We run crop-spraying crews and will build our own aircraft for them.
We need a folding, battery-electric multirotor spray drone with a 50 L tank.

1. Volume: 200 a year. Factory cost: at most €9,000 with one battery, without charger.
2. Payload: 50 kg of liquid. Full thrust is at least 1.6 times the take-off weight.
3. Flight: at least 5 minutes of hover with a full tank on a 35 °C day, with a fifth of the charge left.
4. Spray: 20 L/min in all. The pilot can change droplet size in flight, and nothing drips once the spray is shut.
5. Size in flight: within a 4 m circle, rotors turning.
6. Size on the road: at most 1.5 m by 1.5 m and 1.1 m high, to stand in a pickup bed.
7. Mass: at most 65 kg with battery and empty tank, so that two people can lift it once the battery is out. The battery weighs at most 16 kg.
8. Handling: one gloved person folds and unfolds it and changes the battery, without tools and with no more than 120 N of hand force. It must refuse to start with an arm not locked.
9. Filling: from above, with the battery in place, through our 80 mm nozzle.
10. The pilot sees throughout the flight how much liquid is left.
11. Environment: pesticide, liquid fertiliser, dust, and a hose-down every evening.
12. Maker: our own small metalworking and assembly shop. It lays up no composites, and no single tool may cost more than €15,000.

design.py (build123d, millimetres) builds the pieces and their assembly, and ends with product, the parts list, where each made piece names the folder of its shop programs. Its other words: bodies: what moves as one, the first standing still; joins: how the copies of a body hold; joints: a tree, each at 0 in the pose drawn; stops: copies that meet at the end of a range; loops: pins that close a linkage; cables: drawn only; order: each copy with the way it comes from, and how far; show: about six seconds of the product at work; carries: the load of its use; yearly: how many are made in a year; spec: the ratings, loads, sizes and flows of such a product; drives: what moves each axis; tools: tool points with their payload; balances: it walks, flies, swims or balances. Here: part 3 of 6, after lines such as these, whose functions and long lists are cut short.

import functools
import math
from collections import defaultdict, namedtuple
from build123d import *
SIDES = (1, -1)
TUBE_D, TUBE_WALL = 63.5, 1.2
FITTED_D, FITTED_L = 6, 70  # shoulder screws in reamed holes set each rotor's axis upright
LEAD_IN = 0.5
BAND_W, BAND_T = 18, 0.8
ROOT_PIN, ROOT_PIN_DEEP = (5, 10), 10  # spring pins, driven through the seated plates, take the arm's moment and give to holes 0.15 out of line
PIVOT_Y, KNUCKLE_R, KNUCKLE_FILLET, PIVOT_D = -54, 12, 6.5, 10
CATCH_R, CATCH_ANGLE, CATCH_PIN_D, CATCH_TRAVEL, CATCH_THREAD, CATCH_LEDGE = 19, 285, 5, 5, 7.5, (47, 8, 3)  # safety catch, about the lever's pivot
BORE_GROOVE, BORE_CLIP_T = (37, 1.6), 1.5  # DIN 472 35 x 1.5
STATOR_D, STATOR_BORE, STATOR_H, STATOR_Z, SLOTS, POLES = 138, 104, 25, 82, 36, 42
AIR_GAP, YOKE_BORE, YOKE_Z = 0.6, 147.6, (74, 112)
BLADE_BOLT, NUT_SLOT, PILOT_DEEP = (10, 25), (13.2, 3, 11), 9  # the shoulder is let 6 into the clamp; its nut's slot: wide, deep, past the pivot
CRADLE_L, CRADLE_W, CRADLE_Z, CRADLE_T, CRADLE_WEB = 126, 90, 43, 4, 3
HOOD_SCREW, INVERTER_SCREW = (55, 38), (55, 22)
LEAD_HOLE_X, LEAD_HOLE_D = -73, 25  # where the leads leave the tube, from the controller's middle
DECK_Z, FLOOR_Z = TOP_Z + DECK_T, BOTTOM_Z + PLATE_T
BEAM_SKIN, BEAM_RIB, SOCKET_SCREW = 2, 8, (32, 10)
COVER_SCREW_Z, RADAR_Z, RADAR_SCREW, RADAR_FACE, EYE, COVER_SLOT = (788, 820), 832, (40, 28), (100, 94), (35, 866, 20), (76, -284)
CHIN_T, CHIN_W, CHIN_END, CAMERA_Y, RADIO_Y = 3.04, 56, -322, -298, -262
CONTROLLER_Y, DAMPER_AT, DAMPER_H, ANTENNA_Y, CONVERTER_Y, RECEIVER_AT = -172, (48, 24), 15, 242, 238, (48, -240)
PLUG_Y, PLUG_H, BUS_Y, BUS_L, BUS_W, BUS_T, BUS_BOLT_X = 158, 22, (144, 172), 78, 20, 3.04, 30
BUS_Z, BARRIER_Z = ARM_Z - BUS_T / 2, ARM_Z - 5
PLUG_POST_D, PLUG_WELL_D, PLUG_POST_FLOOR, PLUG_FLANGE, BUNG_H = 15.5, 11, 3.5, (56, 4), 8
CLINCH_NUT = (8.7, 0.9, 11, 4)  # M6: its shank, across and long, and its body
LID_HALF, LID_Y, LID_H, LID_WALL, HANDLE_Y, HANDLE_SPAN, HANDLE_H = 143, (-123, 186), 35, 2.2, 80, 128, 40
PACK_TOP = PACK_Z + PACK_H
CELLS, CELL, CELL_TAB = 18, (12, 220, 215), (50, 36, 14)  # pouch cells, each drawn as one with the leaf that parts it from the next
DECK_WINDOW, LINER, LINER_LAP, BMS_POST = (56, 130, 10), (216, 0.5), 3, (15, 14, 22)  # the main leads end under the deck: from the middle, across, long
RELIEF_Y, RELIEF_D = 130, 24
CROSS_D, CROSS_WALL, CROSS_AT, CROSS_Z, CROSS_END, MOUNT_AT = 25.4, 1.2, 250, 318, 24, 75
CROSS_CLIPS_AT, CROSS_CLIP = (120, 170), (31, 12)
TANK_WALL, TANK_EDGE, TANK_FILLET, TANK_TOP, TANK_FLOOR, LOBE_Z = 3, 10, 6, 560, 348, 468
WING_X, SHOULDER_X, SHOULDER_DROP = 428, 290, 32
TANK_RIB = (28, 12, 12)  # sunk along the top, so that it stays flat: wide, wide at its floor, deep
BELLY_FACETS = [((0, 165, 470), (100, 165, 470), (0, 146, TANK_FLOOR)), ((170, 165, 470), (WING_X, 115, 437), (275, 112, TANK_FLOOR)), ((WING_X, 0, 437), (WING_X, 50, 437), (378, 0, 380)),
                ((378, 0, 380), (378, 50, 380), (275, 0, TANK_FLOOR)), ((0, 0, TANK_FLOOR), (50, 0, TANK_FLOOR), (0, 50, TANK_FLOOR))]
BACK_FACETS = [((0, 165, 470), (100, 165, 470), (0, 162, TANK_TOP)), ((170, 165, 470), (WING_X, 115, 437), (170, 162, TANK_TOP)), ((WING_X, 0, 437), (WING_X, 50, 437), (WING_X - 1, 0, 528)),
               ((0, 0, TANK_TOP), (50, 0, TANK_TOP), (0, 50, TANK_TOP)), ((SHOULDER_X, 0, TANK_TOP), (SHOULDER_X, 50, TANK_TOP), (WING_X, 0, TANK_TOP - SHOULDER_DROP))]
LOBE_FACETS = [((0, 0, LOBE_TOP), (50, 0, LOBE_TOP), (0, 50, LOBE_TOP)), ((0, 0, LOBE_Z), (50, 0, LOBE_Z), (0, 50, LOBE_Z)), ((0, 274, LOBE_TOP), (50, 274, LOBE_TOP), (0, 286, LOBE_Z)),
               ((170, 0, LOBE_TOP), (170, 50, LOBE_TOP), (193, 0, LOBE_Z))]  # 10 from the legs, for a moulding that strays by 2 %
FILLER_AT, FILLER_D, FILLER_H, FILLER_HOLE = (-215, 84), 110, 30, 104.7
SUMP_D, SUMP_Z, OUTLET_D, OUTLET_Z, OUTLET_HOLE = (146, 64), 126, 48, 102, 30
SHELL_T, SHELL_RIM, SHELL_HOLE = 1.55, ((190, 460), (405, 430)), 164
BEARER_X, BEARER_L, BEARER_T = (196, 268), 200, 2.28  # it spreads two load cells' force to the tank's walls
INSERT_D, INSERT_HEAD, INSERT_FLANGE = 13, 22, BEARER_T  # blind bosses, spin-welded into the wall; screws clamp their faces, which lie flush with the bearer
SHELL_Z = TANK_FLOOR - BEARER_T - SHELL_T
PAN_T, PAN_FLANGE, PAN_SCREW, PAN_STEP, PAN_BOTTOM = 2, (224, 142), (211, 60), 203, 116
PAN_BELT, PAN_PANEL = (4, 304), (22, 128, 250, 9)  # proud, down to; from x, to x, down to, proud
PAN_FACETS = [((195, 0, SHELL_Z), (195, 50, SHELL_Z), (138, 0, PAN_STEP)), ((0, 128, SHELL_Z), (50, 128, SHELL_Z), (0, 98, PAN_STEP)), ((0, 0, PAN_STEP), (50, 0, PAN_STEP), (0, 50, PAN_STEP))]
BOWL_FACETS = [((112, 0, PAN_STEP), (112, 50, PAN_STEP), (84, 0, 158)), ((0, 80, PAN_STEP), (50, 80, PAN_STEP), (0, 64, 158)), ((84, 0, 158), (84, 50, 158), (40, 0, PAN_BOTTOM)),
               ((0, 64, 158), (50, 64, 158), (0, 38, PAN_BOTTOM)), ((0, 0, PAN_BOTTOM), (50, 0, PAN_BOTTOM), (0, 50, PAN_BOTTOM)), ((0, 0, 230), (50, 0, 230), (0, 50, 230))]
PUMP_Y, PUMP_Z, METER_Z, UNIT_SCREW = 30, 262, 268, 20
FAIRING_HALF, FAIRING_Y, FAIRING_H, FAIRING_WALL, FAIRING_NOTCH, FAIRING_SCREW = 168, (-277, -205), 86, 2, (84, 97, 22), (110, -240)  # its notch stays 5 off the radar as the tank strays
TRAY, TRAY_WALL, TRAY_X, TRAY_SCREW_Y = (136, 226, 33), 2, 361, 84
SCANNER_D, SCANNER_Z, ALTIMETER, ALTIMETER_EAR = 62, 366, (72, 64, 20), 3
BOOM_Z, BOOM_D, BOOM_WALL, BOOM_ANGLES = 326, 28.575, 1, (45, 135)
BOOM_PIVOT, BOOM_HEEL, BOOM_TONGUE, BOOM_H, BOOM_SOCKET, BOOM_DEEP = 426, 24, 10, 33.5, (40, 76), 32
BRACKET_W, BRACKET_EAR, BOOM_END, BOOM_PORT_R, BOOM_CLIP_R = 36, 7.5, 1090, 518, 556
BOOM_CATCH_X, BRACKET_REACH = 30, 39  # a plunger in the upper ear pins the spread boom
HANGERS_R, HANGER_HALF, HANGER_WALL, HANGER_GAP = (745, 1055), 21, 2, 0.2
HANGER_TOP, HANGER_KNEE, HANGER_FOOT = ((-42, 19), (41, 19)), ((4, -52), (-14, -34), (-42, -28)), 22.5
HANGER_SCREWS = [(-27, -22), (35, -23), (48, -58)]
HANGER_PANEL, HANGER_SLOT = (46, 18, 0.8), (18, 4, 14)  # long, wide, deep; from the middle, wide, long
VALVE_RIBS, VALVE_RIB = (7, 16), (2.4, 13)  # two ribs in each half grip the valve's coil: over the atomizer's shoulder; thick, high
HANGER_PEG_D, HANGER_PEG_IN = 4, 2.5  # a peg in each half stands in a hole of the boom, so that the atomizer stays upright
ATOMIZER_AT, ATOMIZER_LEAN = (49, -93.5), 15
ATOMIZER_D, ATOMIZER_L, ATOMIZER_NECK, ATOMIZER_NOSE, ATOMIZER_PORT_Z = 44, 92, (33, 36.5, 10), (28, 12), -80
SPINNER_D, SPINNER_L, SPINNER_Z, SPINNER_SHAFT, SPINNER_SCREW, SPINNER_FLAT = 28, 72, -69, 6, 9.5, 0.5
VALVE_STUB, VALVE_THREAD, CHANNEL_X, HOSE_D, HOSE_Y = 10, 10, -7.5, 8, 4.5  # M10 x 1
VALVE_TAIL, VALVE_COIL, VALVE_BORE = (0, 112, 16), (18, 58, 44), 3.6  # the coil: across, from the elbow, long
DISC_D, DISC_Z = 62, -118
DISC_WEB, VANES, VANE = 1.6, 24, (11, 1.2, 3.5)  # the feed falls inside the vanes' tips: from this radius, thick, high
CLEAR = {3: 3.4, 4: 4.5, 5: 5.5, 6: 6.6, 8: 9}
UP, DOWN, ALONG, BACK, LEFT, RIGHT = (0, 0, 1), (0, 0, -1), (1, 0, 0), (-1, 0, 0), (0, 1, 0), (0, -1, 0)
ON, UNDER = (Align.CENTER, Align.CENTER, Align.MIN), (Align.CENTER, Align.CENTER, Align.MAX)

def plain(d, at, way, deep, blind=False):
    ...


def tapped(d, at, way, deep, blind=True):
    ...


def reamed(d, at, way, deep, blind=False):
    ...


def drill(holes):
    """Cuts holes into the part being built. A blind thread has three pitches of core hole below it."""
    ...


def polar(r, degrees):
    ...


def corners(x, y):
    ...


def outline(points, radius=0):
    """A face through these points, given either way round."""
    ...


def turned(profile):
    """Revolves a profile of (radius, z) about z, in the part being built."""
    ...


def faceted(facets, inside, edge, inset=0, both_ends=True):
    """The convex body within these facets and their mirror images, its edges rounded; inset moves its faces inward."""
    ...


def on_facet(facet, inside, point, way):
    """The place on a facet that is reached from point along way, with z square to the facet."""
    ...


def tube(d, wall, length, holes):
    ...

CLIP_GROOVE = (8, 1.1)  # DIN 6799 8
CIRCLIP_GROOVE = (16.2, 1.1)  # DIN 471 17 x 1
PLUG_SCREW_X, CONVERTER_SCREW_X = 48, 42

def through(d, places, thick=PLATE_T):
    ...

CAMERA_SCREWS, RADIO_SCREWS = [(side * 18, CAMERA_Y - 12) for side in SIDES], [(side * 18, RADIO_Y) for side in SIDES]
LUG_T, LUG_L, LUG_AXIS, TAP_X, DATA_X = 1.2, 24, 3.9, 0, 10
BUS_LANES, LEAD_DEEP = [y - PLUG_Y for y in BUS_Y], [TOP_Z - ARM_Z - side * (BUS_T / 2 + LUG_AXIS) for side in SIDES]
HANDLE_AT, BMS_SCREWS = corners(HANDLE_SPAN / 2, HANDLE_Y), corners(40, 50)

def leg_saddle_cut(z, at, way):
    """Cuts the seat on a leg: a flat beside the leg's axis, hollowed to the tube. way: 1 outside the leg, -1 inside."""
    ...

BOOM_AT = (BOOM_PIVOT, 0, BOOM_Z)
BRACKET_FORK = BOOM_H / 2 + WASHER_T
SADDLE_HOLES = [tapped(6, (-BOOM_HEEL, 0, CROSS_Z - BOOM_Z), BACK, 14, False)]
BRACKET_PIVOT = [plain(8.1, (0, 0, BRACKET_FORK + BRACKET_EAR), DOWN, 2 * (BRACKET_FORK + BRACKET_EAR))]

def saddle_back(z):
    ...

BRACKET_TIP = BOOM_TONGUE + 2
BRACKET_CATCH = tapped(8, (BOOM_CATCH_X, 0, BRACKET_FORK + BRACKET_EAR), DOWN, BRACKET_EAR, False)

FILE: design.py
BRACKET_HOLES = [*SADDLE_HOLES, *BRACKET_PIVOT, BRACKET_CATCH]


def bracket_section():
    """Before it is forked; the upper ear reaches out for the catch."""
    top = BRACKET_FORK + BRACKET_EAR
    return outline([saddle_back(-top), (BRACKET_TIP, -top), (BRACKET_TIP, 5 - BRACKET_FORK), (BRACKET_REACH, BRACKET_FORK - 3), (BRACKET_REACH, top), saddle_back(top)], 1.5)


def make_boom_bracket():
    with BuildPart() as bracket:
        extrude(Plane.XZ * bracket_section(), amount=BRACKET_W / 2, both=True)
        with Locations((-BOOM_HEEL, 0)):
            Box(BOOM_HEEL + BRACKET_REACH, BRACKET_W, 2 * BRACKET_FORK, align=(Align.MIN, Align.CENTER, Align.CENTER), mode=Mode.SUBTRACT)
        leg_saddle_cut(BOOM_Z, BOOM_AT, 1)
        drill(BRACKET_HOLES)
    return bracket.part


BOOM_FOLD = 180 - math.degrees(math.asin(BOOM_TONGUE / math.hypot(BOOM_HEEL, BRACKET_W / 2)) + math.atan2(BRACKET_W / 2, BOOM_HEEL))
BOOM_ROOT_HOLES = [reamed(d, (x, 0, BOOM_H / 2), DOWN, BOOM_H) for d, x in ((8.1, 0), (CATCH_PIN_D + 0.2, BOOM_CATCH_X))]
BOOM_START = BOOM_SOCKET[1] - BOOM_DEEP


def boom_root_plan():
    """The heel stops the boom on the bracket's wall when it is spread."""
    t, (start, end), half = BOOM_TONGUE, BOOM_SOCKET, BOOM_H / 2
    with BuildSketch() as plan:
        add(outline([(-BOOM_HEEL, t), (-BOOM_HEEL, 3), (-t / 2, -t + 1.5), (0, -t), (start - 5, -t), (start + 2, -half), (end, -half), (end, half), (start + 2, half), (start - 5, t)]))
        Circle(t)
        for side in SIDES:
            fillet(plan.vertices().sort_by_distance((start - 5, side * t))[0], KNUCKLE_FILLET)
    return plan.sketch


def make_boom_root():
    with BuildPart() as root:
        extrude(boom_root_plan(), amount=BOOM_H / 2, both=True)
        with BuildSketch(Plane.YZ.offset(BOOM_SOCKET[1])):
            Circle(BOOM_H)
            Circle(BOOM_H / 2 - 0.25, mode=Mode.SUBTRACT)
        extrude(amount=-(BOOM_DEEP - 3), mode=Mode.SUBTRACT)
        with Locations(Plane((BOOM_SOCKET[1], 0, 0), z_dir=BACK)):
            Cylinder(BOOM_D / 2 + 0.06, BOOM_DEEP, align=ON, mode=Mode.SUBTRACT)
            Cone(BOOM_D / 2 + 0.06 + LEAD_IN, BOOM_D / 2 + 0.06, LEAD_IN, align=ON, mode=Mode.SUBTRACT)
        drill(BOOM_ROOT_HOLES)
    return root.part


BOOM_TUBE_HOLES = [plain(HANGER_PEG_D, (r - BOOM_PIVOT - BOOM_START, BOOM_D / 2, 0), RIGHT, BOOM_D) for r in HANGERS_R]


def make_boom_tube():
    return tube(BOOM_D, BOOM_WALL, BOOM_END - BOOM_PIVOT - BOOM_START, BOOM_TUBE_HOLES)


# A hanger half lies on its parting face: x along the boom, y up.
ATOMIZER_WAY = Vector(*polar(1, 90 + ATOMIZER_LEAN))
HANGER_HOLES = [plain(CLEAR[4], (x, y, HANGER_HALF - 4), DOWN, HANGER_HALF - 4) for x, y in HANGER_SCREWS]
HANGER_LEAD_WAY = (12, -66)
HANGER_FOOT_PLANE = Plane(Vector(ATOMIZER_AT), x_dir=polar(1, ATOMIZER_LEAN), z_dir=UP)
VALVE_X = -ATOMIZER_D / 2 - VALVE_TAIL[2]


def hanger_plan(inset=0):
    foot = [Vector(ATOMIZER_AT) + Vector(*polar(side * HANGER_FOOT, ATOMIZER_LEAN)) for side in SIDES]
    with BuildSketch() as plan:
        add(outline([*HANGER_TOP, *foot, *HANGER_KNEE]))
        if inset:
            offset(amount=-inset, kind=Kind.INTERSECTION, mode=Mode.REPLACE)
        for point, radius in ((HANGER_TOP[1], 12 - inset), (HANGER_KNEE[0], 20 + inset), (HANGER_KNEE[1], 20 + inset)):
            fillet(plan.vertices().sort_by_distance(point)[0], radius)
    return plan.sketch


@functools.cache
def hanger_form():
    with BuildPart() as form:
        extrude(hanger_plan(), amount=HANGER_HALF, taper=1.5)
        with Locations(*[h.at for h in HANGER_HOLES]):
            Cone(4.3, 4.5, 4, align=ON, mode=Mode.SUBTRACT)
        with BuildSketch(Plane.XY.offset(HANGER_HALF)):
            RectangleRounded(*HANGER_PANEL[:2], 2)
        extrude(amount=-HANGER_PANEL[2], taper=20, mode=Mode.SUBTRACT)
        with BuildSketch(Plane.XY.offset(HANGER_HALF)):
            with Locations(*[(side * HANGER_SLOT[0], 0) for side in SIDES]):
                RectangleRounded(*HANGER_SLOT[1:], 1.5)
        extrude(amount=-HANGER_WALL, taper=5, mode=Mode.SUBTRACT)
        with BuildSketch(HANGER_FOOT_PLANE):
            with Locations(*[(VALVE_X - VALVE_COIL[0] / 2 - 3, z) for z in VALVE_RIBS]):
                RectangleRounded(VALVE_TAIL[2] + VALVE_COIL[0] / 2 + 3, VALVE_RIB[0], 1, align=(Align.MIN, Align.CENTER))
        extrude(amount=VALVE_RIB[1], taper=1.5)
    return form.part


def hanger_half(screw_hole):
    with BuildPart() as room:
        extrude(hanger_plan(HANGER_WALL), amount=HANGER_HALF - HANGER_WALL, taper=1.5)
        with Locations(*HANGER_SCREWS):
            Cone(4.4, 5.8, HANGER_HALF, align=ON, mode=Mode.SUBTRACT)
        with BuildSketch():
            with Locations((6, 0), (24, 0)):
                Rectangle(1, 40)
        extrude(amount=HANGER_HALF, taper=-0.7, mode=Mode.SUBTRACT)
    with BuildPart() as half:
        add(hanger_form())
        add(room.part, mode=Mode.SUBTRACT)
        Cylinder(BOOM_D / 2, 140, rotation=(0, 90, 0), mode=Mode.SUBTRACT)
        with Locations((0, 0, BOOM_D / 2 - HANGER_PEG_IN)):
            Cone(HANGER_PEG_D / 2 - 0.12, HANGER_PEG_D / 2 + 0.05, HANGER_HALF - 1 - BOOM_D / 2 + HANGER_PEG_IN, align=ON)
        with Locations(Plane(Vector(ATOMIZER_AT), z_dir=ATOMIZER_WAY)):
            Cylinder(ATOMIZER_NECK[0] / 2, 12, mode=Mode.SUBTRACT)
        with Locations(Plane(HANGER_FOOT_PLANE.from_local_coords((VALVE_X, 0, 0)), z_dir=ATOMIZER_WAY)):
            Cylinder(VALVE_COIL[0] / 2, VALVE_RIBS[1] + VALVE_RIB[0], align=ON, mode=Mode.SUBTRACT)
        with Locations(Plane(Vector(HANGER_LEAD_WAY), z_dir=ALONG)):
            Cylinder(3, 16, mode=Mode.SUBTRACT)
        with Locations(*HANGER_SCREWS):
            Cone(screw_hole / 2 + 0.2, screw_hole / 2, HANGER_HOLES[0].deep, align=ON, mode=Mode.SUBTRACT)
        split(bisect_by=Plane.XY.offset(HANGER_GAP), keep=Keep.TOP)
    return half.part


def make_hanger_front():
    return hanger_half(CLEAR[4])


def make_hanger_back():
    with BuildPart() as half:
        add(hanger_half(2.9))
        mirror(about=Plane.XY, mode=Mode.REPLACE)
    return half.part


ATOMIZER_END = -ATOMIZER_L - ATOMIZER_NOSE[1]
ATOMIZER_SCREWS = [plain(CLEAR[3], (0, side * SPINNER_SCREW, ATOMIZER_END), UP, SPINNER_Z - ATOMIZER_END) for side in SIDES]
ATOMIZER_PORT = [tapped(VALVE_STUB, (-ATOMIZER_D / 2, 0, ATOMIZER_PORT_Z), ALONG, VALVE_THREAD + 2)]
ATOMIZER_HOLES = [*ATOMIZER_SCREWS, *ATOMIZER_PORT, plain(4, (CHANNEL_X, 0, ATOMIZER_END), UP, ATOMIZER_PORT_Z - ATOMIZER_END + 2, True)]


def atomizer_profile():
    r, (groove, collar, top), nose, bore, shaft = ATOMIZER_D / 2, ATOMIZER_NECK, ATOMIZER_NOSE[0] / 2, SPINNER_D / 2 + 0.04, SPINNER_SHAFT / 2 + 0.5
    return [(shaft, ATOMIZER_END), (nose - LEAD_IN, ATOMIZER_END), (nose, ATOMIZER_END + LEAD_IN), (nose, -ATOMIZER_L), (r - 3, -ATOMIZER_L), (r, 3 - ATOMIZER_L), (r, 0), (groove / 2, 0), (groove / 2, 2.65),
            (collar / 2, 2.65), (collar / 2, top - 1), (collar / 2 - 1, top), (bore + LEAD_IN, top), (bore, top - LEAD_IN), (bore, SPINNER_Z), (shaft, SPINNER_Z)]


def make_atomizer_housing():
    """The motor is set in with thermal paste; its 40 W of loss, at most, warm the housing by some 38 K in the rotors' wash."""
    with BuildPart() as housing:
        turned(atomizer_profile())
        drill(ATOMIZER_HOLES)
    return housing.part


DISC_FLOOR, DISC_HUB = 2.5, 9


def disc_form():
    """The film runs out along the flat web between the vanes, and leaves the rim at 45 m/s."""
    r, bore = DISC_D / 2, SPINNER_SHAFT / 2 + 0.02
    with BuildPart() as form:
        turned([(0, 0), (r, 0), (r - 0.1, DISC_WEB), (5.2, DISC_WEB), (5, DISC_HUB), (bore + 0.4, DISC_HUB), (bore + 0.05, DISC_HUB - 0.6), (bore, DISC_FLOOR), (0, DISC_FLOOR)])
        with BuildSketch(Plane.XY.offset(DISC_FLOOR)):
            with Locations((bore - SPINNER_FLAT + 0.5, 0)):
                Rectangle(1, 4)
        extrude(amount=DISC_HUB - DISC_FLOOR - 1, taper=0.6)
        with BuildSketch(Plane.XY.offset(DISC_WEB)):
            with PolarLocations(VANE[0], VANES):
                Rectangle(r - 0.3 - VANE[0], VANE[1], align=(Align.MIN, Align.CENTER))
        extrude(amount=VANE[2], taper=2)
    return form.part


def make_atomizer_disc():
    with BuildPart() as disc:
        add(disc_form())
        drill([plain(CLEAR[3], (0, 0, 0), UP, DISC_FLOOR)])
    return disc.part


# ---------------------------------------------------------------- tank and its shells, drawn in place
TANK_INSIDE, LOBE_INSIDE, PAN_INSIDE, BOWL_INSIDE = (0, 0, 450), (0, 0, 500), (0, 0, 240), (0, 0, 180)
TRAYS = [Rot(0, 0, angle) * Location(Plane(plane.origin, x_dir=Vector(LEFT).cross(plane.z_dir), z_dir=plane.z_dir)) for angle in (0, 180)
         for plane in [on_facet(BACK_FACETS[-1], TANK_INSIDE, (TRAY_X, 0, 0), UP)]]
MOUNT_HOLES = [plain(INSERT_D, (x, y, TANK_FLOOR), UP, TANK_WALL) for x, y in corners(CROSS_AT, MOUNT_AT)]
PAN_INSERT_HOLES = [plain(INSERT_D, (x, y, TANK_FLOOR), UP, TANK_WALL) for x, y in corners(*PAN_SCREW)]
FAIRING_INSERT_HOLES = [plain(INSERT_D, (side * FAIRING_SCREW[0], FAIRING_SCREW[1], LOBE_Z), UP, TANK_WALL) for side in SIDES]
TRAY_INSERT_HOLES = [plain(INSERT_D, (tray * Pos(0, side * TRAY_SCREW_Y)).position, -Plane(tray).z_dir, TANK_WALL) for tray in TRAYS for side in SIDES]
GAUGE = Location(on_facet(LOBE_FACETS[2], LOBE_INSIDE, (0, 0, 505), LEFT)) * Pos(0, 0, INSERT_FLANGE)
GAUGE_INSERT_HOLE = plain(INSERT_D, (GAUGE * Pos(0, 0, -INSERT_FLANGE)).position, -Plane(GAUGE).z_dir, TANK_WALL)
TANK_HOLES = [*MOUNT_HOLES, *PAN_INSERT_HOLES, *FAIRING_INSERT_HOLES, *TRAY_INSERT_HOLES, GAUGE_INSERT_HOLE]
TANK_MOUTHS = [plain(FILLER_HOLE, (*FILLER_AT, TANK_TOP), DOWN, TANK_WALL), plain(OUTLET_HOLE, (0, 0, SUMP_Z), UP, TANK_WALL)]

@functools.cache
def tank_form():
    wide, floor, deep = TANK_RIB
    with BuildPart() as form:
        add(faceted(BELLY_FACETS + BACK_FACETS, TANK_INSIDE, TANK_EDGE))
        add(faceted(LOBE_FACETS, LOBE_INSIDE, TANK_EDGE))
        fillet(form.edges(Select.NEW), TANK_FILLET)
        turned([(0, SUMP_Z), (SUMP_D[1] / 2, SUMP_Z), (SUMP_D[0] / 2, TANK_FLOOR), (0, TANK_FLOOR)])
        fillet(form.edges().filter_by(GeomType.CIRCLE).filter_by(lambda edge: edge.is_closed), TANK_FILLET + 2)
        half = [(floor / 2, TANK_TOP - deep), (wide - floor / 2, TANK_TOP + deep)]
        extrude(Plane.YZ * outline(half + [(-y, z) for y, z in half[::-1]], TANK_FILLET), amount=WING_X, both=True, mode=Mode.SUBTRACT)
        fillet(form.edges(Select.NEW), TANK_FILLET)
    return form.part


def make_tank():
    with BuildPart() as tank:
        add(tank_form())
        offset(amount=-TANK_WALL, mode=Mode.SUBTRACT)
        drill(TANK_MOUTHS + TANK_HOLES)
    return tank.part


def make_tank_bearer():
    with BuildPart() as bearer:
        with BuildSketch():
            with Locations((sum(BEARER_X) / 2, 0)):
                RectangleRounded(BEARER_X[1] - BEARER_X[0], BEARER_L, 10)
            with Locations(*[(h.at.X, h.at.Y) for h in MOUNT_HOLES + PAN_INSERT_HOLES if h.at.X > 0]):
                Circle(INSERT_HEAD / 2 + 0.5, mode=Mode.SUBTRACT)
        extrude(amount=BEARER_T)
    return bearer.part


SHELL_HOLES = [plain(CLEAR[6], (h.at.X, h.at.Y, SHELL_Z), UP, SHELL_T) for h in MOUNT_HOLES + PAN_INSERT_HOLES]


@functools.cache
def shell_form(outside):
    return faceted(BELLY_FACETS, TANK_INSIDE, TANK_EDGE, -BEARER_T - outside)


def shell_rim():
    (near, high), (far, low) = SHELL_RIM
    half = [(near, high), (far, low), (WING_X + 20, low), (WING_X + 20, SHELL_Z - 1)]
    return half + [(-x, z) for x, z in half[::-1]]


def make_lower_shell():
    with BuildPart() as shell:
        add(shell_form(SHELL_T))
        add(shell_form(0), mode=Mode.SUBTRACT)
        extrude(Plane.XZ * outline(shell_rim()), amount=CROSS_AT, both=True, mode=Mode.INTERSECT)
        drill(SHELL_HOLES + [plain(SHELL_HOLE, (0, 0, SHELL_Z), UP, SHELL_T)])
    return shell.part


PUMPS = [Location(on_facet([(side * x, y, z) for x, y, z in PAN_FACETS[0]], PAN_INSIDE, (0, PUMP_Y, PUMP_Z), ALONG)) for side in SIDES]
METER = Location(on_facet(PAN_FACETS[1], PAN_INSIDE, (0, 0, METER_Z), LEFT))
PAN_UNIT_HOLES = [plain(CLEAR[4], (place * Pos(side * UNIT_SCREW * 0.75, 0)).position, -Plane(place).z_dir, PAN_T) for place in (*PUMPS, METER) for side in SIDES]
PAN_FLANGE_HOLES = [plain(CLEAR[6], (x, y, SHELL_Z - PAN_T), UP, PAN_T) for x, y in corners(*PAN_SCREW)]
PAN_HOLES = [*PAN_UNIT_HOLES, *PAN_FLANGE_HOLES, plain(OUTLET_D + 2, (0, 0, PAN_BOTTOM), UP, PAN_T)]


@functools.cache
def pan_form(inset=0):
    """With a belt under its flange, and two raised panels in front."""
    (proud, belt), (near, far, low, raised) = PAN_BELT, PAN_PANEL
    level = lambda z: ((0, 0, z), (50, 0, z), (0, 50, z))
    front = [(x, -y - raised, z) for x, y, z in PAN_FACETS[1]]
    panel = [front, level(low), level(SHELL_Z + 20), ((0, -60, 0), (50, -60, 0), (0, -60, 50)), (((far - near) / 2, 0, SHELL_Z), ((far - near) / 2, 50, SHELL_Z), ((far - near) / 2 - 8, 0, low))]
    with BuildPart() as form:
        add(faceted(PAN_FACETS, PAN_INSIDE, 12, inset))
        add(faceted([*([(x + proud, y + proud, z) for x, y, z in facet] for facet in PAN_FACETS[:2]), level(belt)], (0, 0, SHELL_Z), 8, inset))
        with Locations(*[(side * (near + far) / 2, 0) for side in SIDES]):
            add(faceted(panel, (0, -90, belt), 12, inset, both_ends=False))
        add(faceted(BOWL_FACETS, BOWL_INSIDE, 22, inset))
        split(bisect_by=Plane.XY.offset(SHELL_Z + inset), keep=Keep.BOTTOM)
    return form.part


def make_sump_cover():
    with BuildPart() as cover:
        add(pan_form())
        with Locations((0, 0, SHELL_Z)):
            Box(2 * PAN_FLANGE[0], 2 * PAN_FLANGE[1], PAN_T, align=UNDER)
        add(pan_form(PAN_T), mode=Mode.SUBTRACT)
        drill(PAN_HOLES)
    return cover.part


# The fairing hangs from its top; it is drawn from its lower edge.
FAIRING_HOLES = [plain(CLEAR[6], (side * FAIRING_SCREW[0], FAIRING_SCREW[1], FAIRING_H - FAIRING_WALL), UP, FAIRING_WALL) for side in SIDES]


@functools.cache
def fairing_form(inset=0):
    half, front = FAIRING_HALF, FAIRING_Y[0]
    facets = [((0, 0, FAIRING_H), (50, 0, FAIRING_H), (0, 50, FAIRING_H)), ((0, front, FAIRING_H), (50, front, FAIRING_H), (0, front - 3, 0)),
              ((half, 0, FAIRING_H), (half, 50, FAIRING_H), (half + 20, 0, 0)), ((0, FAIRING_Y[1], FAIRING_H), (50, FAIRING_Y[1], FAIRING_H), (0, FAIRING_Y[1] + 3, 0))]
    with BuildPart() as form:
        add(faceted(facets, (0, sum(FAIRING_Y) / 2, 40), 6, inset, both_ends=False))
        split(bisect_by=Plane.XY, keep=Keep.TOP)
    return form.part


def make_front_fairing():
    top, bottom, high = FAIRING_NOTCH
    with BuildPart() as fairing:
        add(fairing_form())
        add(fairing_form(FAIRING_WALL), mode=Mode.SUBTRACT)
        extrude(Plane.XZ.offset(-FAIRING_Y[1] - 10) * outline([(-bottom, 0), (bottom, 0), (top, high), (-top, high)]), amount=100, mode=Mode.SUBTRACT)
        drill(FAIRING_HOLES)
    return fairing.part


# A tray is drawn from its floor, x outward down the tank's shoulder.
TRAY_HOLES = [plain(CLEAR[6], (0, side * TRAY_SCREW_Y, TRAY_WALL), DOWN, TRAY_WALL) for side in SIDES]
TRAY_SOCKET, TRAY_DRAIN = [plain(12, (TRAY[0] / 2, 0, TRAY[2] / 2), BACK, 4)], [plain(8, (TRAY[0] / 2, side * 56, TRAY_WALL + 5), BACK, 4) for side in SIDES]


def tray_form(inset=0):
    with BuildPart() as form:
        with BuildSketch(Plane.XY.offset(TRAY[2])):
            RectangleRounded(TRAY[0] - 2 * inset, TRAY[1] - 2 * inset, 8 - inset)
        extrude(amount=inset - TRAY[2], taper=1.5)
    return form.part


def make_driver_tray():
    with BuildPart() as tray:
        add(tray_form())
        add(tray_form(TRAY_WALL), mode=Mode.SUBTRACT)
        drill(TRAY_HOLES + TRAY_SOCKET + TRAY_DRAIN)
    return tray.part


# ---------------------------------------------------------------- standard parts
NORMS = {"Screw": "ISO4762", "Button screw": "ISO7380", "Tapping screw": "TAPPING", "Lock nut": "ISO10511"}
CAP_HEAD = {3: (5.5, 3, 2.5), 4: (7, 4, 3), 5: (8.5, 5, 4), 6: (10, 6, 5), 8: (13, 8, 6)}  # across, high, key
BUTTON_HEAD = {3: (5.7, 1.65, 2), 4: (7.6, 2.2, 2.5), 5: (9.5, 2.75, 3), 6: (10.5, 3.3, 4)}
PAN_HEAD = {2.9: (5.5, 2.4), 3.9: (7.4, 3.2)}
LOCK_NUT = {4: (7, 3.2, 5), 5: (8, 4.7, 6.2), 6: (10, 5.2, 7), 8: (13, 6.8, 9.2)}  # across flats, hexagon high, high in all


def hexagon(across, z, high, mode=Mode.ADD):
    with BuildSketch(Plane.XY.offset(z)) as sketch:
        RegularPolygon(across / 2, 6, major_radius=False)
    extrude(sketch.sketch, amount=high, mode=mode)


def block(size, z=0, at=(0, 0), corner=2, taper=0):
    """Adds a box with round upright edges to the part being built."""
    with BuildSketch(Plane.XY.offset(z)) as sketch:
        with Locations(at):
            RectangleRounded(size[0], size[1], corner)
    extrude(sketch.sketch, amount=size[2], taper=taper)


def rod(d, at, way, length, mode=Mode.ADD):
    with Locations(Plane(at, z_dir=way)):
        Cylinder(d / 2, length, align=ON, mode=mode)


def ring(bore, outside, high):
    with BuildPart() as piece:
        Cylinder(outside / 2, high, align=ON)
        Cylinder(bore / 2, high, align=ON, mode=Mode.SUBTRACT)
    return piece.part


def standard_name(name):
    kind, _, size = name.rpartition(" ")
    return f"{NORMS[kind]} {size}" if kind in NORMS else None


def standard(name):
    """A screw or nut by its standard's name."""
    norm, size = name.split()
    d, *length = map(float, size.lstrip("M").split("x"))
    r = d / 2
    with BuildPart() as piece:
        if norm == "ISO10511":
            across, hexagonal, high = LOCK_NUT[d]
            hexagon(across, 0, hexagonal)
            Cylinder(0.47 * across, high, align=ON)
            Cylinder(r, high, align=ON, mode=Mode.SUBTRACT)
        elif norm == "TAPPING":
            across, high = PAN_HEAD[d]
            turned([(0, -length[0]), (0.1 * d, -length[0]), (r, 0.8 * d - length[0]), (r, 0), (across / 2, 0), (across / 2, 0.6 * high), (0.33 * across, high), (0, high)])
            with Locations(Pos(0, 0, high / 2), Pos(0, 0, high / 2) * Rot(0, 0, 90)):
                Box(across / 2, d / 4, high, align=ON, mode=Mode.SUBTRACT)
        else:
            across, high, key = (CAP_HEAD if norm == "ISO4762" else BUTTON_HEAD)[d]
            head = [(across / 2, 0.9 * high), (0.45 * across, high)] if norm == "ISO4762" else [(across / 2, 0.15 * high), (0.42 * across, 0.55 * high), (0.27 * across, high)]
            turned([(0, -length[0]), (0.76 * r, -length[0]), (r, 0.12 * d - length[0]), (r, 0), (across / 2, 0), *head, (0, high)])
            hexagon(key, 0.45 * high, high, Mode.SUBTRACT)
    return piece.part


def dowel(d, length):
    with BuildPart() as pin:
        turned([(0, 0), (0.4 * d, 0), (d / 2, 0.1 * d), (d / 2, length - 0.1 * d), (0.4 * d, length), (0, length)])
    return pin.part


def make_hinge_bush():
    with BuildPart() as bush:
        turned([(5, -9), (5.6, -9), (6, -8.2), (6, 0), (9, 0), (9, 1), (5, 1)])
    return bush.part


def make_pin_clip():
    with BuildPart() as clip:
        with BuildSketch():
            Circle(8)
            Circle(CLIP_GROOVE[0] / 2, mode=Mode.SUBTRACT)
            Rectangle(8, 6.6, align=(Align.MIN, Align.CENTER), mode=Mode.SUBTRACT)
        extrude(amount=1)
    return clip.part


def make_shaft_circlip():
    with BuildPart() as clip:
        with BuildSketch():
            with Locations((0, 0.45)):
                Circle(9.95)
            with Locations((-3.35, -9.4), (3.35, -9.4)):
                Circle(1.9)
                Circle(0.85, mode=Mode.SUBTRACT)
            Circle(CIRCLIP_GROOVE[0] / 2, mode=Mode.SUBTRACT)
            Rectangle(3.3, 14, align=(Align.CENTER, Align.MAX), mode=Mode.SUBTRACT)
        extrude(amount=1)
    return clip.part


def make_bore_circlip():
    with BuildPart() as clip:
        with BuildSketch():
            Circle(BORE_GROOVE[0] / 2)
            with Locations((0, -0.8)):
                Circle(BORE_GROOVE[0] / 2 - 2.6, mode=Mode.SUBTRACT)
            with Locations((-5, -14.9), (5, -14.9)):
                Circle(2.6)
                Circle(1.25, mode=Mode.SUBTRACT)
            Rectangle(5.4, BORE_GROOVE[0], align=(Align.CENTER, Align.MAX), mode=Mode.SUBTRACT)
        extrude(amount=BORE_CLIP_T)
    return clip.part


def make_root_pin():
    """ISO 8752, as it lies in its holes, from its outer end; it is 5.5 across when free."""
    r, length = ROOT_PIN[0] / 2 + 0.02, ROOT_PIN[1]
    with BuildPart() as pin:
        turned([(r - 1, 0), (r - 0.4, 0), (r, -1), (r, 1 - length), (r - 0.4, -length), (r - 1, -length)])
        Box(ROOT_PIN[0], 0.5, length, align=(Align.MIN, Align.CENTER, Align.MAX), mode=Mode.SUBTRACT)
    return pin.part


def make_clinch_nut():
    shank, long, body, high = CLINCH_NUT
    with BuildPart() as nut:
        turned([(3, -long), (shank / 2, -long), (shank / 2, 0), (body / 2, 0), (body / 2, high), (3, high)])
    return nut.part


def make_blade_bolt():
    """ISO 7379 10 x 25, M8."""
    r, top = BLADE_BOLT[0] / 2 - 0.015, BLADE_BOLT[1]
    with BuildPart() as bolt:
        turned([(0, -13), (3.25, -13), (4, -12.25), (4, -2.8), (3.1, -2.8), (3.1, 0), (r - 0.3, 0), (r, 0.3), (r, top), (8, top), (8, top + 6.4), (7.4, top + 7), (0, top + 7)])
        hexagon(5, top + 2.8, 5, Mode.SUBTRACT)
    return bolt.part


FITTED_THREAD = (-FITTED_L - 2, -FITTED_L - 9.5)


def make_fitted_bolt():
    """ISO 7379 6 x 70, M5."""
    r, (start, end) = FITTED_D / 2 - 0.01, FITTED_THREAD
    with BuildPart() as bolt:
        turned([(0, end), (2, end), (2.5, end + LEAD_IN), (2.5, start), (1.95, start), (1.95, -FITTED_L), (r - 0.3, -FITTED_L), (r, 0.3 - FITTED_L), (r, 0), (5, 0), (5, 4), (4.5, 4.5), (0, 4.5)])
        hexagon(3, 2, 3, Mode.SUBTRACT)
    return bolt.part


def make_cross_clip():
    (outside, wide), low = CROSS_CLIP, -CROSS_CLIP[0] / 2 - 4
    with BuildPart() as clip:
        rod(outside, (-wide / 2, 0, 0), ALONG, wide)
        block((wide, 8, -low), low, corner=1)
        rod(CROSS_D, (-wide / 2, 0, 0), ALONG, wide, Mode.SUBTRACT)
        with Locations((0, 0, low + 2.5)):
            Box(5, 8, 2, mode=Mode.SUBTRACT)
    return clip.part


def band_clamp(bore):
    """A T-bolt band clamp about x, its bolt underneath."""
    with BuildPart() as clamp:
        rod(bore + 2 * BAND_T, (-BAND_W / 2, 0, 0), ALONG, BAND_W)
        with Locations(*[(0, side * 7, -bore / 2 - 3.5) for side in SIDES]):
            Cylinder(4.6, BAND_W - 2, rotation=(0, 90, 0))
        rod(5, (0, -17, -bore / 2 - 4.5), LEFT, 28)
        rod(8.5, (0, -17, -bore / 2 - 4.5), LEFT, 5)
        rod(bore, (-BAND_W / 2, 0, 0), ALONG, BAND_W, Mode.SUBTRACT)
    return clamp.part


def make_tank_insert():
    with BuildPart() as insert:
        turned([(3, INSERT_FLANGE), (INSERT_HEAD / 2, INSERT_FLANGE), (INSERT_HEAD / 2, 0), (INSERT_D / 2 - 0.1, 0), (INSERT_D / 2 - 1, -16), (0, -16), (0, -13), (3, -13)])
    return insert.part


LARGE_WASHER = (6.4, 18, 1.6)  # ISO 7093 M6


def grommet(hole, panel, lip):
    r, bore = hole / 2, hole / 2 - 2
    with BuildPart() as piece:
        turned([(bore, 2), (r + 1, 2), (r + 2, 0), (r, 0), (r, -panel), (r + lip, -panel), (r + lip - 1, -panel - 2), (bore, -panel - 2)])
    return piece.part


def make_lead_grommet():
    """As it lies in the round wall of the arm tube, about the tube's axis."""
    r, out, inner = LEAD_HOLE_D / 2, TUBE_D / 2, TUBE_D / 2 - TUBE_WALL
    with BuildPart() as piece:
        for radius, low, high in ((r + 2, out, out + 2), (r, inner, out), (r + 0.7, inner - 1.5, inner)):
            with BuildPart():
                Cylinder(radius, TUBE_D, align=ON)
                Cylinder(high, TUBE_D, rotation=(0, 90, 0), mode=Mode.INTERSECT)
                Cylinder(low, TUBE_D, rotation=(0, 90, 0), mode=Mode.SUBTRACT)
        Cylinder(r - 1.6, TUBE_D, align=ON, mode=Mode.SUBTRACT)
    return piece.part


HEXAGON_STANDOFF_M = 3  # thread, major diameter
HEXAGON_STANDOFF_L = 10  # length
HEXAGON_STANDOFF_AF = 5.5  # width across flats
HEXAGON_STANDOFF_DEPTH = 5.0  # thread depth from each end; half of L where it runs right through


def make_hexagon_standoff_standoff():
    up = (Align.CENTER, Align.CENTER, Align.MIN)
    with BuildPart() as standoff:
        Cylinder(0.59 * HEXAGON_STANDOFF_AF, HEXAGON_STANDOFF_L, align=up)
        chamfer(standoff.edges().filter_by(GeomType.CIRCLE), 0.08 * HEXAGON_STANDOFF_AF)  # turned ends, which cut the hexagon's corners
        with BuildSketch():
            RegularPolygon(HEXAGON_STANDOFF_AF / 2, 6, major_radius=False, rotation=30)
        extrude(amount=HEXAGON_STANDOFF_L, mode=Mode.INTERSECT)
        with Locations((0, 0, 0), (0, 0, HEXAGON_STANDOFF_L - HEXAGON_STANDOFF_DEPTH)):
            Cylinder(HEXAGON_STANDOFF_M / 2, HEXAGON_STANDOFF_DEPTH, align=up, mode=Mode.SUBTRACT)  # threads, at their major diameter
    return standoff.part


DAMPER_STUD = 10


def make_damper():
    with BuildPart() as damper:
        turned([(0, 0), (7.5, 0), (7.5, 1.5), (6.5, DAMPER_H / 2), (7.5, DAMPER_H - 1.5), (7.5, DAMPER_H), (0, DAMPER_H)])
        rod(4, (0, 0, -DAMPER_STUD), UP, DAMPER_H + 2 * DAMPER_STUD)
    return damper.part


def make_cable_lug():
    with BuildPart() as lug:
        with BuildSketch():
            Circle(6)
            Rectangle(13, 8, align=(Align.MIN, Align.CENTER))
            Circle(3.2, mode=Mode.SUBTRACT)
        extrude(amount=LUG_T)
        rod(7.6, (12, 0, LUG_AXIS), ALONG, LUG_L - 12)
    return lug.part


# ---------------------------------------------------------------- bought units
MOTOR_KIT = "wound motor stator 138 x 25, 36 slots, 60 rpm/V, 100 V 200 A peak, potted"
PUMP_NAME = "brushless motor 80 V 190 W with impeller pump, 12 L/min"
SPINNER_NAME = "sealed brushless motor 28 x 72, 80 V 235 W, 0.16 N m, 14,000 rpm"
PLUNGER_NAME = "index plunger M12x1.5, pin 6, travel 6, with rest position"
CATCH_NAME = "mini index plunger M8, hardened pin 5, travel 5, stainless, without rest position"
BLADE_NAME = "folding propeller blade 55 inch, carbon-epoxy skin and spar on a foam core, steel root bush, balanced at 30 % of the chord, in pairs matched to 100 g mm"
STATOR_YOKE = STATOR_BORE / 2 + 4


def stator_teeth():
    with BuildSketch() as teeth:
        with PolarLocations((STATOR_YOKE + STATOR_D / 2) / 2 - 1, SLOTS):
            Rectangle(STATOR_D / 2 - STATOR_YOKE, 4.6)
    return teeth.sketch


def make_stator():
    with BuildPart() as stator:
        with BuildSketch():
            Circle(STATOR_D / 2)
            Circle(STATOR_D / 2 - 1.8, mode=Mode.SUBTRACT)
            with PolarLocations(STATOR_D / 2 - 1, SLOTS, 180 / SLOTS):
                Rectangle(4, 2.4, mode=Mode.SUBTRACT)
            Circle(STATOR_YOKE)
            add(stator_teeth())
            Circle(STATOR_BORE / 2, mode=Mode.SUBTRACT)
        extrude(amount=STATOR_H)
    return stator.part


def make_winding():
    with BuildPart() as winding:
        inner, outer = STATOR_YOKE + 0.5, STATOR_D / 2 - 2.3
        turned([(inner, -7), (outer - 2, -7), (outer, -5), (outer, STATOR_H + 3), (outer - 2, STATOR_H + 5), (inner, STATOR_H + 5)])
        extrude(stator_teeth(), amount=STATOR_H, mode=Mode.SUBTRACT)
    return winding.part


def make_magnet_ring():
    with BuildPart() as magnets:
        with BuildSketch():
            Circle(YOKE_BORE / 2 - 0.03)
            Circle(STATOR_D / 2 + AIR_GAP, mode=Mode.SUBTRACT)
            with PolarLocations(STATOR_D / 2 + AIR_GAP, POLES):
                Rectangle(6.6, 2, mode=Mode.SUBTRACT)
        extrude(amount=STATOR_H)
    return magnets.part


INVERTER_NOSE, PHASE_OUT_Z = (LEAD_HOLE_X, 2), -4.5


def make_inverter():
    with BuildPart() as unit:
        block((2 * INVERTER_SCREW[0] + 8, 2 * INVERTER_SCREW[1] + 14, 4))
        block((30, 30, 10), INVERTER_NOSE[1], (LEAD_HOLE_X + 9, 0))
        block((28, 22, 10), 2, (CRADLE_L / 2 + 2, 0))
        block((12, 28, 13), PHASE_OUT_Z - 4.5, (CRADLE_L / 2 + 10, 0))
        with Locations(*[(x, y, 4) for x in (-36, -18) for y in (-15, 15)]):
            Cylinder(8, 30, align=ON)
        with Locations(*[(x, y, 4) for x in (4, 20, 36) for y in (-20, -7, 7, 20)]):
            Box(12, 10, 2.5, align=ON)
        drill(through(CLEAR[3], corners(*INVERTER_SCREW), 4))
    return unit.part


def make_lock_switch():
    with BuildPart() as switch:
        block((24, 11, 6))
        drill([plain(CLEAR[3], (-4, 0, 6), DOWN, 6)])
    return switch.part


FLIGHT_CONTROLLER_HOLES = through(CLEAR[4], corners(*DAMPER_AT), 3)


def make_flight_controller():
    with BuildPart() as unit:
        block((2 * DAMPER_AT[0] + 12, 2 * DAMPER_AT[1] + 14, 3), corner=5)
        block((80, 2 * DAMPER_AT[1] + 14, 20), corner=4)
        with Locations(*[(x, 0, 20) for x in range(-32, 33, 8)]):
            Box(2, 54, 6, align=ON)
        drill(FLIGHT_CONTROLLER_HOLES)
    return unit.part


def cased(size, corner=3, taper=0):
    with BuildPart() as unit:
        block(size, corner=corner, taper=taper)
    return unit.part


def make_antenna():
    with BuildPart() as antenna:
        turned([(0, 0), (22, 0), (22, 8), (18, 15), (8, 18), (0, 18)])
    return antenna.part


CONVERTER_TAPS = [tapped(4, (side * CONVERTER_SCREW_X, 0, 0), UP, 7, False) for side in SIDES]


def make_converter():
    with BuildPart() as unit:
        block((2 * CONVERTER_SCREW_X + 12, 18, 7))
        block((72, 38, 20))
        drill(CONVERTER_TAPS)
    return unit.part


def make_radar():
    with BuildPart() as unit:
        block((2 * RADAR_SCREW[0] + 8, 2 * RADAR_SCREW[1] + 8, 2), corner=4)
        block((2 * RADAR_SCREW[0] - 10, 2 * RADAR_SCREW[1] + 4, 24), -9)
        drill(through(3.2, corners(*RADAR_SCREW), 2))
    return unit.part


CAMERA_TAPS = [tapped(4, (x, y - CAMERA_Y, 0), UP, 8) for x, y in CAMERA_SCREWS]
RADIO_TAPS = [tapped(4, (x, 0, 0), UP, 8) for x, y in RADIO_SCREWS]


def make_camera():
    with BuildPart() as unit:
        block((54, 46, 50), corner=5)
        with BuildSketch(Plane.XZ.offset(23)):
            with Locations((0, 31)):
                RectangleRounded(42, 34, 6)
        extrude(amount=6, taper=12)
        rod(18, (0, -29, 33), RIGHT, 6)
        drill(CAMERA_TAPS)
    return unit.part


def make_video_link():
    with BuildPart() as unit:
        block((72, 64, 54), corner=8, taper=7)
        drill(RADIO_TAPS)
    return unit.part


def make_altimeter():
    """It hangs under the front cross tube, where nothing lies between it and the ground."""
    with BuildPart() as unit:
        block(ALTIMETER, corner=8, taper=7)
        block((2 * MOUNT_AT + 16, 20, ALTIMETER_EAR), corner=6)
        drill(through(CLEAR[6], [(side * MOUNT_AT, 0) for side in SIDES], ALTIMETER_EAR))
    return unit.part


SCANNER_RISE = SCANNER_Z - CROSS_Z - CROSS_D / 2
SCANNER_TAPS = [tapped(6, (side * MOUNT_AT, 0, 0), UP, 12) for side in SIDES]


def make_scanner():
    with BuildPart() as unit:
        rod(SCANNER_D, (-MOUNT_AT, -8, SCANNER_RISE), ALONG, 2 * MOUNT_AT)
        for side in SIDES:
            rod(SCANNER_D + 4, (side * MOUNT_AT - 7, -8, SCANNER_RISE), ALONG, 14)
            block((14, 24, 12), at=(side * MOUNT_AT, 0))
        drill(SCANNER_TAPS)
    return unit.part


PLUG_HOLES = through(CLEAR[4], [(side * PLUG_SCREW_X, 0) for side in SIDES], PLUG_FLANGE[1])
PLUG_POST_END = BUS_Z + BUS_T - DECK_Z
PLUG_STUDS = [plain(CLEAR[6], (0, y, PLUG_POST_END + PLUG_POST_FLOOR), DOWN, PLUG_POST_FLOOR) for y in BUS_LANES]
JACK_H, JACK_POST = PACK_TOP - DECK_Z - PLUG_H - 0.5, (16, -6)
JACK_TAPS = [tapped(4, (side * PLUG_SCREW_X, 0, JACK_H), DOWN, 9) for side in SIDES]
PLUG_BLADES, PLUG_GUIDES = [(x, 0) for x in range(-24, 25, 8)], [(side * 36, 0) for side in SIDES]


def make_battery_plug():
    """All four of its screws are reached from the battery's bay; those of its terminals lie under bungs"""
    with BuildPart() as plug:
        block((2 * PLUG_SCREW_X + 14, *PLUG_FLANGE), corner=5)
        block((2 * PLUG_SCREW_X + 14, 30, PLUG_H), corner=6)
        for y in BUS_LANES:
            rod(PLUG_POST_D, (0, y, PLUG_POST_END), UP, PLUG_H - PLUG_POST_END)
        with Locations(*[(x, y, PLUG_H) for x, y in PLUG_BLADES]):
            Box(2, 14, 14, align=ON)
        with Locations(*[(x, y, PLUG_H) for x, y in PLUG_GUIDES]):
            Cone(3.5, 2.5, 18, align=ON)
        block((24, BUS_Y[1] - BUS_Y[0] - BUS_W - 0.4, DECK_Z - BARRIER_Z), BARRIER_Z - DECK_Z, corner=1)  # it parts the bus bars
        for holes, well in ((PLUG_HOLES, 2 * CLEAR[4]), (PLUG_STUDS, PLUG_WELL_D)):
            drill(holes + [plain(well, hole.at, UP, PLUG_H - hole.at.Z) for hole in holes])
    return plug.part


def make_plug_bung():
    r = PLUG_WELL_D / 2 + 0.3
    with BuildPart() as bung:
        turned([(0, -BUNG_H), (r - 1, -BUNG_H), (r, 2 - BUNG_H), (r, 0), (r - 2, 0), (r - 2, 2 - BUNG_H), (1, 2 - BUNG_H), (1, 0), (0, 0)])
    return bung.part


def make_battery_jack():
    with BuildPart() as jack:
        block((2 * PLUG_SCREW_X + 14, 40, JACK_H), corner=6)
        for side in SIDES:
            rod(14, (side * JACK_POST[0], JACK_POST[1], JACK_H), UP, 20)
        with Locations(*PLUG_BLADES):
            Box(2.1, 15, 15, align=ON, mode=Mode.SUBTRACT)
        with Locations(*PLUG_GUIDES):
            Cylinder(3.7, 19, align=ON, mode=Mode.SUBTRACT)
        drill(JACK_TAPS)
    return jack.part


def make_cell():
    with BuildPart() as cell:
        block(CELL)
        with Locations(*[(0, side * CELL_TAB[0], CELL[2]) for side in SIDES]):
            Box(3, *CELL_TAB[1:], align=ON)
    return cell.part


BMS_TAPS = [tapped(3, (x, y, 0), UP, 6) for x, y in BMS_SCREWS]


def make_battery_manager():
    with BuildPart() as unit:
        block((96, 116, 9), corner=4)
        with Locations(*[(x, y, 9) for x in (-30, -10, 10, 30) for y in (-30, 0, 30)]):
            Box(12, 16, 4, align=ON)
        for side in SIDES:  # shrouded terminals: from the cells below, and to the jack above
            rod(BMS_POST[1], (side * BMS_POST[0], 0, 0), DOWN, BMS_POST[2])
            rod(BMS_POST[1], (side * JACK_POST[0], 51, 0), UP, 19)
        drill(BMS_TAPS)
    return unit.part


HANDLE_TAPS = [tapped(5, (side * HANDLE_SPAN / 2, 0, 0), UP, 10) for side in SIDES]


def make_handle():
    half = HANDLE_SPAN / 2
    with BuildPart() as handle:
        with BuildLine(Plane.XZ) as bow:
            ThreePointArc((-half, 7), (0, HANDLE_H - 5.5), (half, 7))
        with BuildSketch(Plane(bow.line @ 0, z_dir=bow.line % 0)):
            Circle(5.5)
        sweep(path=bow.line)
        with Locations((-half, 0), (half, 0)):
            Cone(8, 6.5, 15, align=ON)
        drill(HANDLE_TAPS)
    return handle.part


def make_power_button():
    with BuildPart() as button:
        turned([(0, -20), (7.5, -20), (7.5, -7), (8.4, -LID_WALL - 0.1), (7.95, -LID_WALL - 0.1), (7.95, 0), (9.5, 0), (9, 3), (6, 3), (6, 5), (0, 5)])
    return button.part


def make_relief_vent():
    r = RELIEF_D / 2 - 0.05
    with BuildPart() as vent:
        turned([(r - 2, -8), (r - 0.5, -8), (r + 0.5, -LID_WALL - 0.1), (r, -LID_WALL - 0.1), (r, 0), (r + 3, 0), (r + 3, 3), (r + 1, 5), (0, 5), (0, 2), (r - 2, 2)])
    return vent.part


PLUNGER_THREAD, PLUNGER_TRAVEL, PLUNGER_HEX, PLUNGER_NUT = 20, 6, (14, 7), (18, 6)  # M12 x 1.5; two thin nuts set its depth


def make_plunger_body():
    with BuildPart() as body:
        hexagon(PLUNGER_HEX[0], 0, PLUNGER_HEX[1])
        rod(12, (0, 0, 0), DOWN, PLUNGER_THREAD)
        Cylinder(3.05, 4 * PLUNGER_THREAD, mode=Mode.SUBTRACT)
    return body.part


def make_plunger_pin():
    tip, knob = -PLUNGER_THREAD - PLUNGER_TRAVEL, PLUNGER_HEX[1]
    with BuildPart() as pin:
        turned([(0, tip), (2.5, tip), (3, tip + 0.5), (3, knob), (7.7, knob), (7.7, knob + 8), (12.5, knob + 15), (11.6, knob + 19), (6, knob + 24), (0, knob + 24)])
    return pin.part


def make_plunger_nut():
    with BuildPart() as nut:
        hexagon(PLUNGER_NUT[0], 0, PLUNGER_NUT[1])
        rod(12, (0, 0, 0), UP, PLUNGER_NUT[1], Mode.SUBTRACT)
    return nut.part


CATCH_HEX, CATCH_KNOB = (10, 3.5), (21, 13)


def make_catch_body():
    with BuildPart() as body:
        hexagon(CATCH_HEX[0], 0, CATCH_HEX[1])
        rod(8, (0, 0, 0), DOWN, CATCH_THREAD)
        Cylinder(CATCH_PIN_D / 2 + 0.03, 4 * CATCH_THREAD, mode=Mode.SUBTRACT)
    return body.part


def make_catch_pin():
    r, tip, neck, (knob, high) = CATCH_PIN_D / 2, -CATCH_THREAD - CATCH_TRAVEL, CATCH_HEX[1], CATCH_KNOB
    with BuildPart() as pin:
        turned([(0, tip), (r - LEAD_IN, tip), (r, tip + LEAD_IN), (r, neck), (7, neck), (7, neck + 5), (knob / 2, neck + 9), (knob / 2 - 1, neck + high), (0, neck + high)])
    return pin.part


SOCKET_HOLES = through(3.2, [(SOCKET_SCREW[0], side * SOCKET_SCREW[1]) for side in SIDES], 2)


def make_payload_socket():
    with BuildPart() as socket:
        block((50, 36, 10))
        block((SOCKET_SCREW[0] + 5, 36, 2), at=(SOCKET_SCREW[0] / 2 + 2.5, 0))
        with Locations(*[(x, y, 10) for x in (-15, 0, 15) for y in (-9, 9)]):
            Cylinder(5.5, 6, align=ON)
        drill(SOCKET_HOLES)
    return socket.part


LOAD_CELL_H = SHELL_Z - CROSS_Z - CROSS_D / 2
LOAD_CELL_STUDS = (13, 35)


def make_load_cell():
    with BuildPart() as cell:
        Cylinder(12, LOAD_CELL_H, align=UNDER)
        rod(6, (0, 0, 0), UP, LOAD_CELL_STUDS[0])
        rod(6, (0, 0, -LOAD_CELL_H), DOWN, LOAD_CELL_STUDS[1])
    return cell.part


GAUGE_T = 9


def make_level_gauge():
    with BuildPart() as gauge:
        block((28, 40, GAUGE_T), corner=3)
        drill(through(CLEAR[6], [(0, 0)], GAUGE_T))
    return gauge.part


def tank_neck(d, hole, high, flange):
    """Its spigot centres it in the tank's wall while it is spun."""
    bore = hole / 2 - 2
    with BuildPart() as neck:
        turned([(bore, -TANK_WALL), (hole / 2 - 0.6, -TANK_WALL), (hole / 2 - 0.1, 1 - TANK_WALL), (hole / 2 - 0.1, 0), (flange / 2, 0), (flange / 2, 4), (d / 2, 4), (d / 2, high), (d / 2 - 5, high), (bore, 4)])
    return neck.part


def make_filler_cap():
    with BuildPart() as cap:
        r = FILLER_D / 2
        turned([(r, -18), (r + 3, -18), (r + 3, 1), (r + 1, 3), (10, 3), (9, 10), (0, 10), (0, 0), (r, 0)])
        with PolarLocations(r + 4, 12):
            with Locations((0, 0, -8)):
                Box(4, 6, 18)
    return cap.part


OUTLET_TAIL = (54, -9)


def make_tank_outlet():
    """Screws onto the sump's neck; its strainer stands up inside, and a tail feeds each pump."""
    r = OUTLET_D / 2
    with BuildPart() as outlet:
        turned([(0, -18), (r + 5, -18), (r + 9, -14), (r + 9, 12), (r, 12), (r, 0), (OUTLET_HOLE / 2 - 3, 0), (OUTLET_HOLE / 2 - 4, 50), (0, 50)])
        rod(13, (-OUTLET_TAIL[0], 0, OUTLET_TAIL[1]), ALONG, 2 * OUTLET_TAIL[0])
        rod(OUTLET_HOLE - 12, (0, 0, -15), UP, 65, Mode.SUBTRACT)
        rod(10, (-OUTLET_TAIL[0], 0, OUTLET_TAIL[1]), ALONG, 2 * OUTLET_TAIL[0], Mode.SUBTRACT)
    return outlet.part


# A pump stands on its foot, z = 0, with its axis along y and its inlet at the lower end.
UNIT_TAPS = [tapped(4, (side * UNIT_SCREW * 0.75, 0, 0), UP, 7) for side in SIDES]
PUMP_AXIS, PUMP_HEAD, PUMP_INLET, PUMP_OUTLET = 31, -42, -72, (0, -8, 67)


def make_pump():
    with BuildPart() as pump:
        block((44, 50, 12))
        rod(44, (0, -28, PUMP_AXIS), LEFT, 62)
        rod(58, (0, PUMP_HEAD - 12, PUMP_AXIS), LEFT, 26)
        rod(13, (0, PUMP_INLET, PUMP_AXIS), LEFT, 20)
        rod(13, (0, PUMP_HEAD, PUMP_AXIS), UP, 43)
        rod(10, (0, PUMP_HEAD, PUMP_OUTLET[2]), LEFT, PUMP_OUTLET[1] - PUMP_HEAD)
        rod(48, (0, PUMP_HEAD - 7, PUMP_AXIS), LEFT, 14, Mode.SUBTRACT)
        rod(6.1, (0, PUMP_HEAD, PUMP_AXIS), LEFT, 40, Mode.SUBTRACT)
        rod(10, (0, PUMP_INLET, PUMP_AXIS), LEFT, 26, Mode.SUBTRACT)
        rod(9, (0, PUMP_HEAD, PUMP_AXIS), UP, 41, Mode.SUBTRACT)
        rod(7, (0, PUMP_HEAD, PUMP_OUTLET[2]), LEFT, PUMP_OUTLET[1] - PUMP_HEAD, Mode.SUBTRACT)
        drill(UNIT_TAPS)
    return pump.part


def make_impeller():
    with BuildPart() as impeller:
        rod(44, (0, 0, 4.9), UP, 2)
        rod(6, (0, 0, 4.9), UP, 35)
        with PolarLocations(14, 6):
            Box(15, 1.5, 12, rotation=(0, 0, 20))
    return impeller.part


METER_TAIL = (58, 11, 16)


def make_flowmeter():
    with BuildPart() as meter:
        block((76, 46, 30), corner=6)
        for side in SIDES:
            rod(10, (-METER_TAIL[0], side * METER_TAIL[1], METER_TAIL[2]), ALONG, 2 * METER_TAIL[0])
            rod(7, (side * 12, -METER_TAIL[1], METER_TAIL[2]), LEFT, 2 * METER_TAIL[1], Mode.SUBTRACT)
        for a, b in corners(1, 1):
            rod(7, (a * 8, b * METER_TAIL[1], METER_TAIL[2]), (a, 0, 0), METER_TAIL[0], Mode.SUBTRACT)
        drill(UNIT_TAPS)
    return meter.part


DRIVER = (86, 140, 17)


def make_spray_driver():
    with BuildPart() as unit:
        block((30, 2 * TRAY_SCREW_Y + 16, 3))
        block(DRIVER, corner=5)
        with Locations(*[(x, y, DRIVER[2]) for x in (-22, 22) for y in (-45, 0, 45)]):
            Box(18, 22, 8, align=ON)
        drill(through(CLEAR[6], [(0, side * TRAY_SCREW_Y) for side in SIDES], 3))
    return unit.part


def make_service_socket():
    with BuildPart() as socket:
        turned([(0, -12), (5.5, -12), (5.5, -6), (6.4, -2.3), (5.95, -2.3), (5.95, 0), (8.5, 0), (8.5, 7), (0, 7)])
        block((8, 30, 3), 4, (0, -18))
        block((44, 8, 6), 4, (0, -29))
    return socket.part


CLIP_EYE_Z = -BOOM_D / 2 - 17
BOOM_INLET, BOOM_OUTLET_X = (-22, 0, CLIP_EYE_Z), 18

def make_boom_inlet():
    """A saddle that carries a Y piece: one hose comes from the flowmeter, and one goes on to each valve."""
    with BuildPart() as inlet:
        rod(BOOM_D + 3, (-8, 0, 0), ALONG, 16)
        rod(12, (0, 0, 0), DOWN, -CLIP_EYE_Z)
        block((14, 2 * HOSE_Y + 9, 12), CLIP_EYE_Z - 6)
        rod(9, BOOM_INLET, ALONG, -BOOM_INLET[0])
        for side in SIDES:
            rod(6.4, (0, side * HOSE_Y, CLIP_EYE_Z), ALONG, BOOM_OUTLET_X)
            rod(5, (0, side * HOSE_Y, CLIP_EYE_Z), ALONG, BOOM_OUTLET_X, Mode.SUBTRACT)
        rod(BOOM_D, (-8, 0, 0), ALONG, 16, Mode.SUBTRACT)
        rod(7, BOOM_INLET, ALONG, -BOOM_INLET[0], Mode.SUBTRACT)
        rod(8, (0, -HOSE_Y - 3, CLIP_EYE_Z), LEFT, 2 * HOSE_Y + 6, Mode.SUBTRACT)
    return inlet.part


def make_boom_clip():
    with BuildPart() as clip:
        rod(BOOM_D + 4, (-3, 0, 0), ALONG, 6)
        block((6, 6, 22 - CLIP_EYE_Z), CLIP_EYE_Z)
        rod(10, (0, 0, 20), UP, 6)
        block((10, 8, 8), CLIP_EYE_Z - 14)
        for wide, high, mode in ((42, 16, Mode.ADD), (36, 10, Mode.SUBTRACT)):
            with BuildSketch(Plane.YZ) as eye:
                with Locations((0, CLIP_EYE_Z)):
                    SlotOverall(wide, high)
            extrude(eye.sketch, amount=3, both=True, mode=mode)
        rod(BOOM_D, (-4, 0, 0), ALONG, 8, Mode.SUBTRACT)
    return clip.part


def make_boom_plug():
    with BuildPart() as plug:
        r = BOOM_D / 2 - BOOM_WALL - 0.03
        turned([(r - 2, -12), (r - 0.5, -12), (r, -11), (r, 0), (BOOM_D / 2 - 0.1, 0), (BOOM_D / 2 - 1, 2.5), (0, 2.5), (0, 0), (r - 2, 0)])
    return plug.part
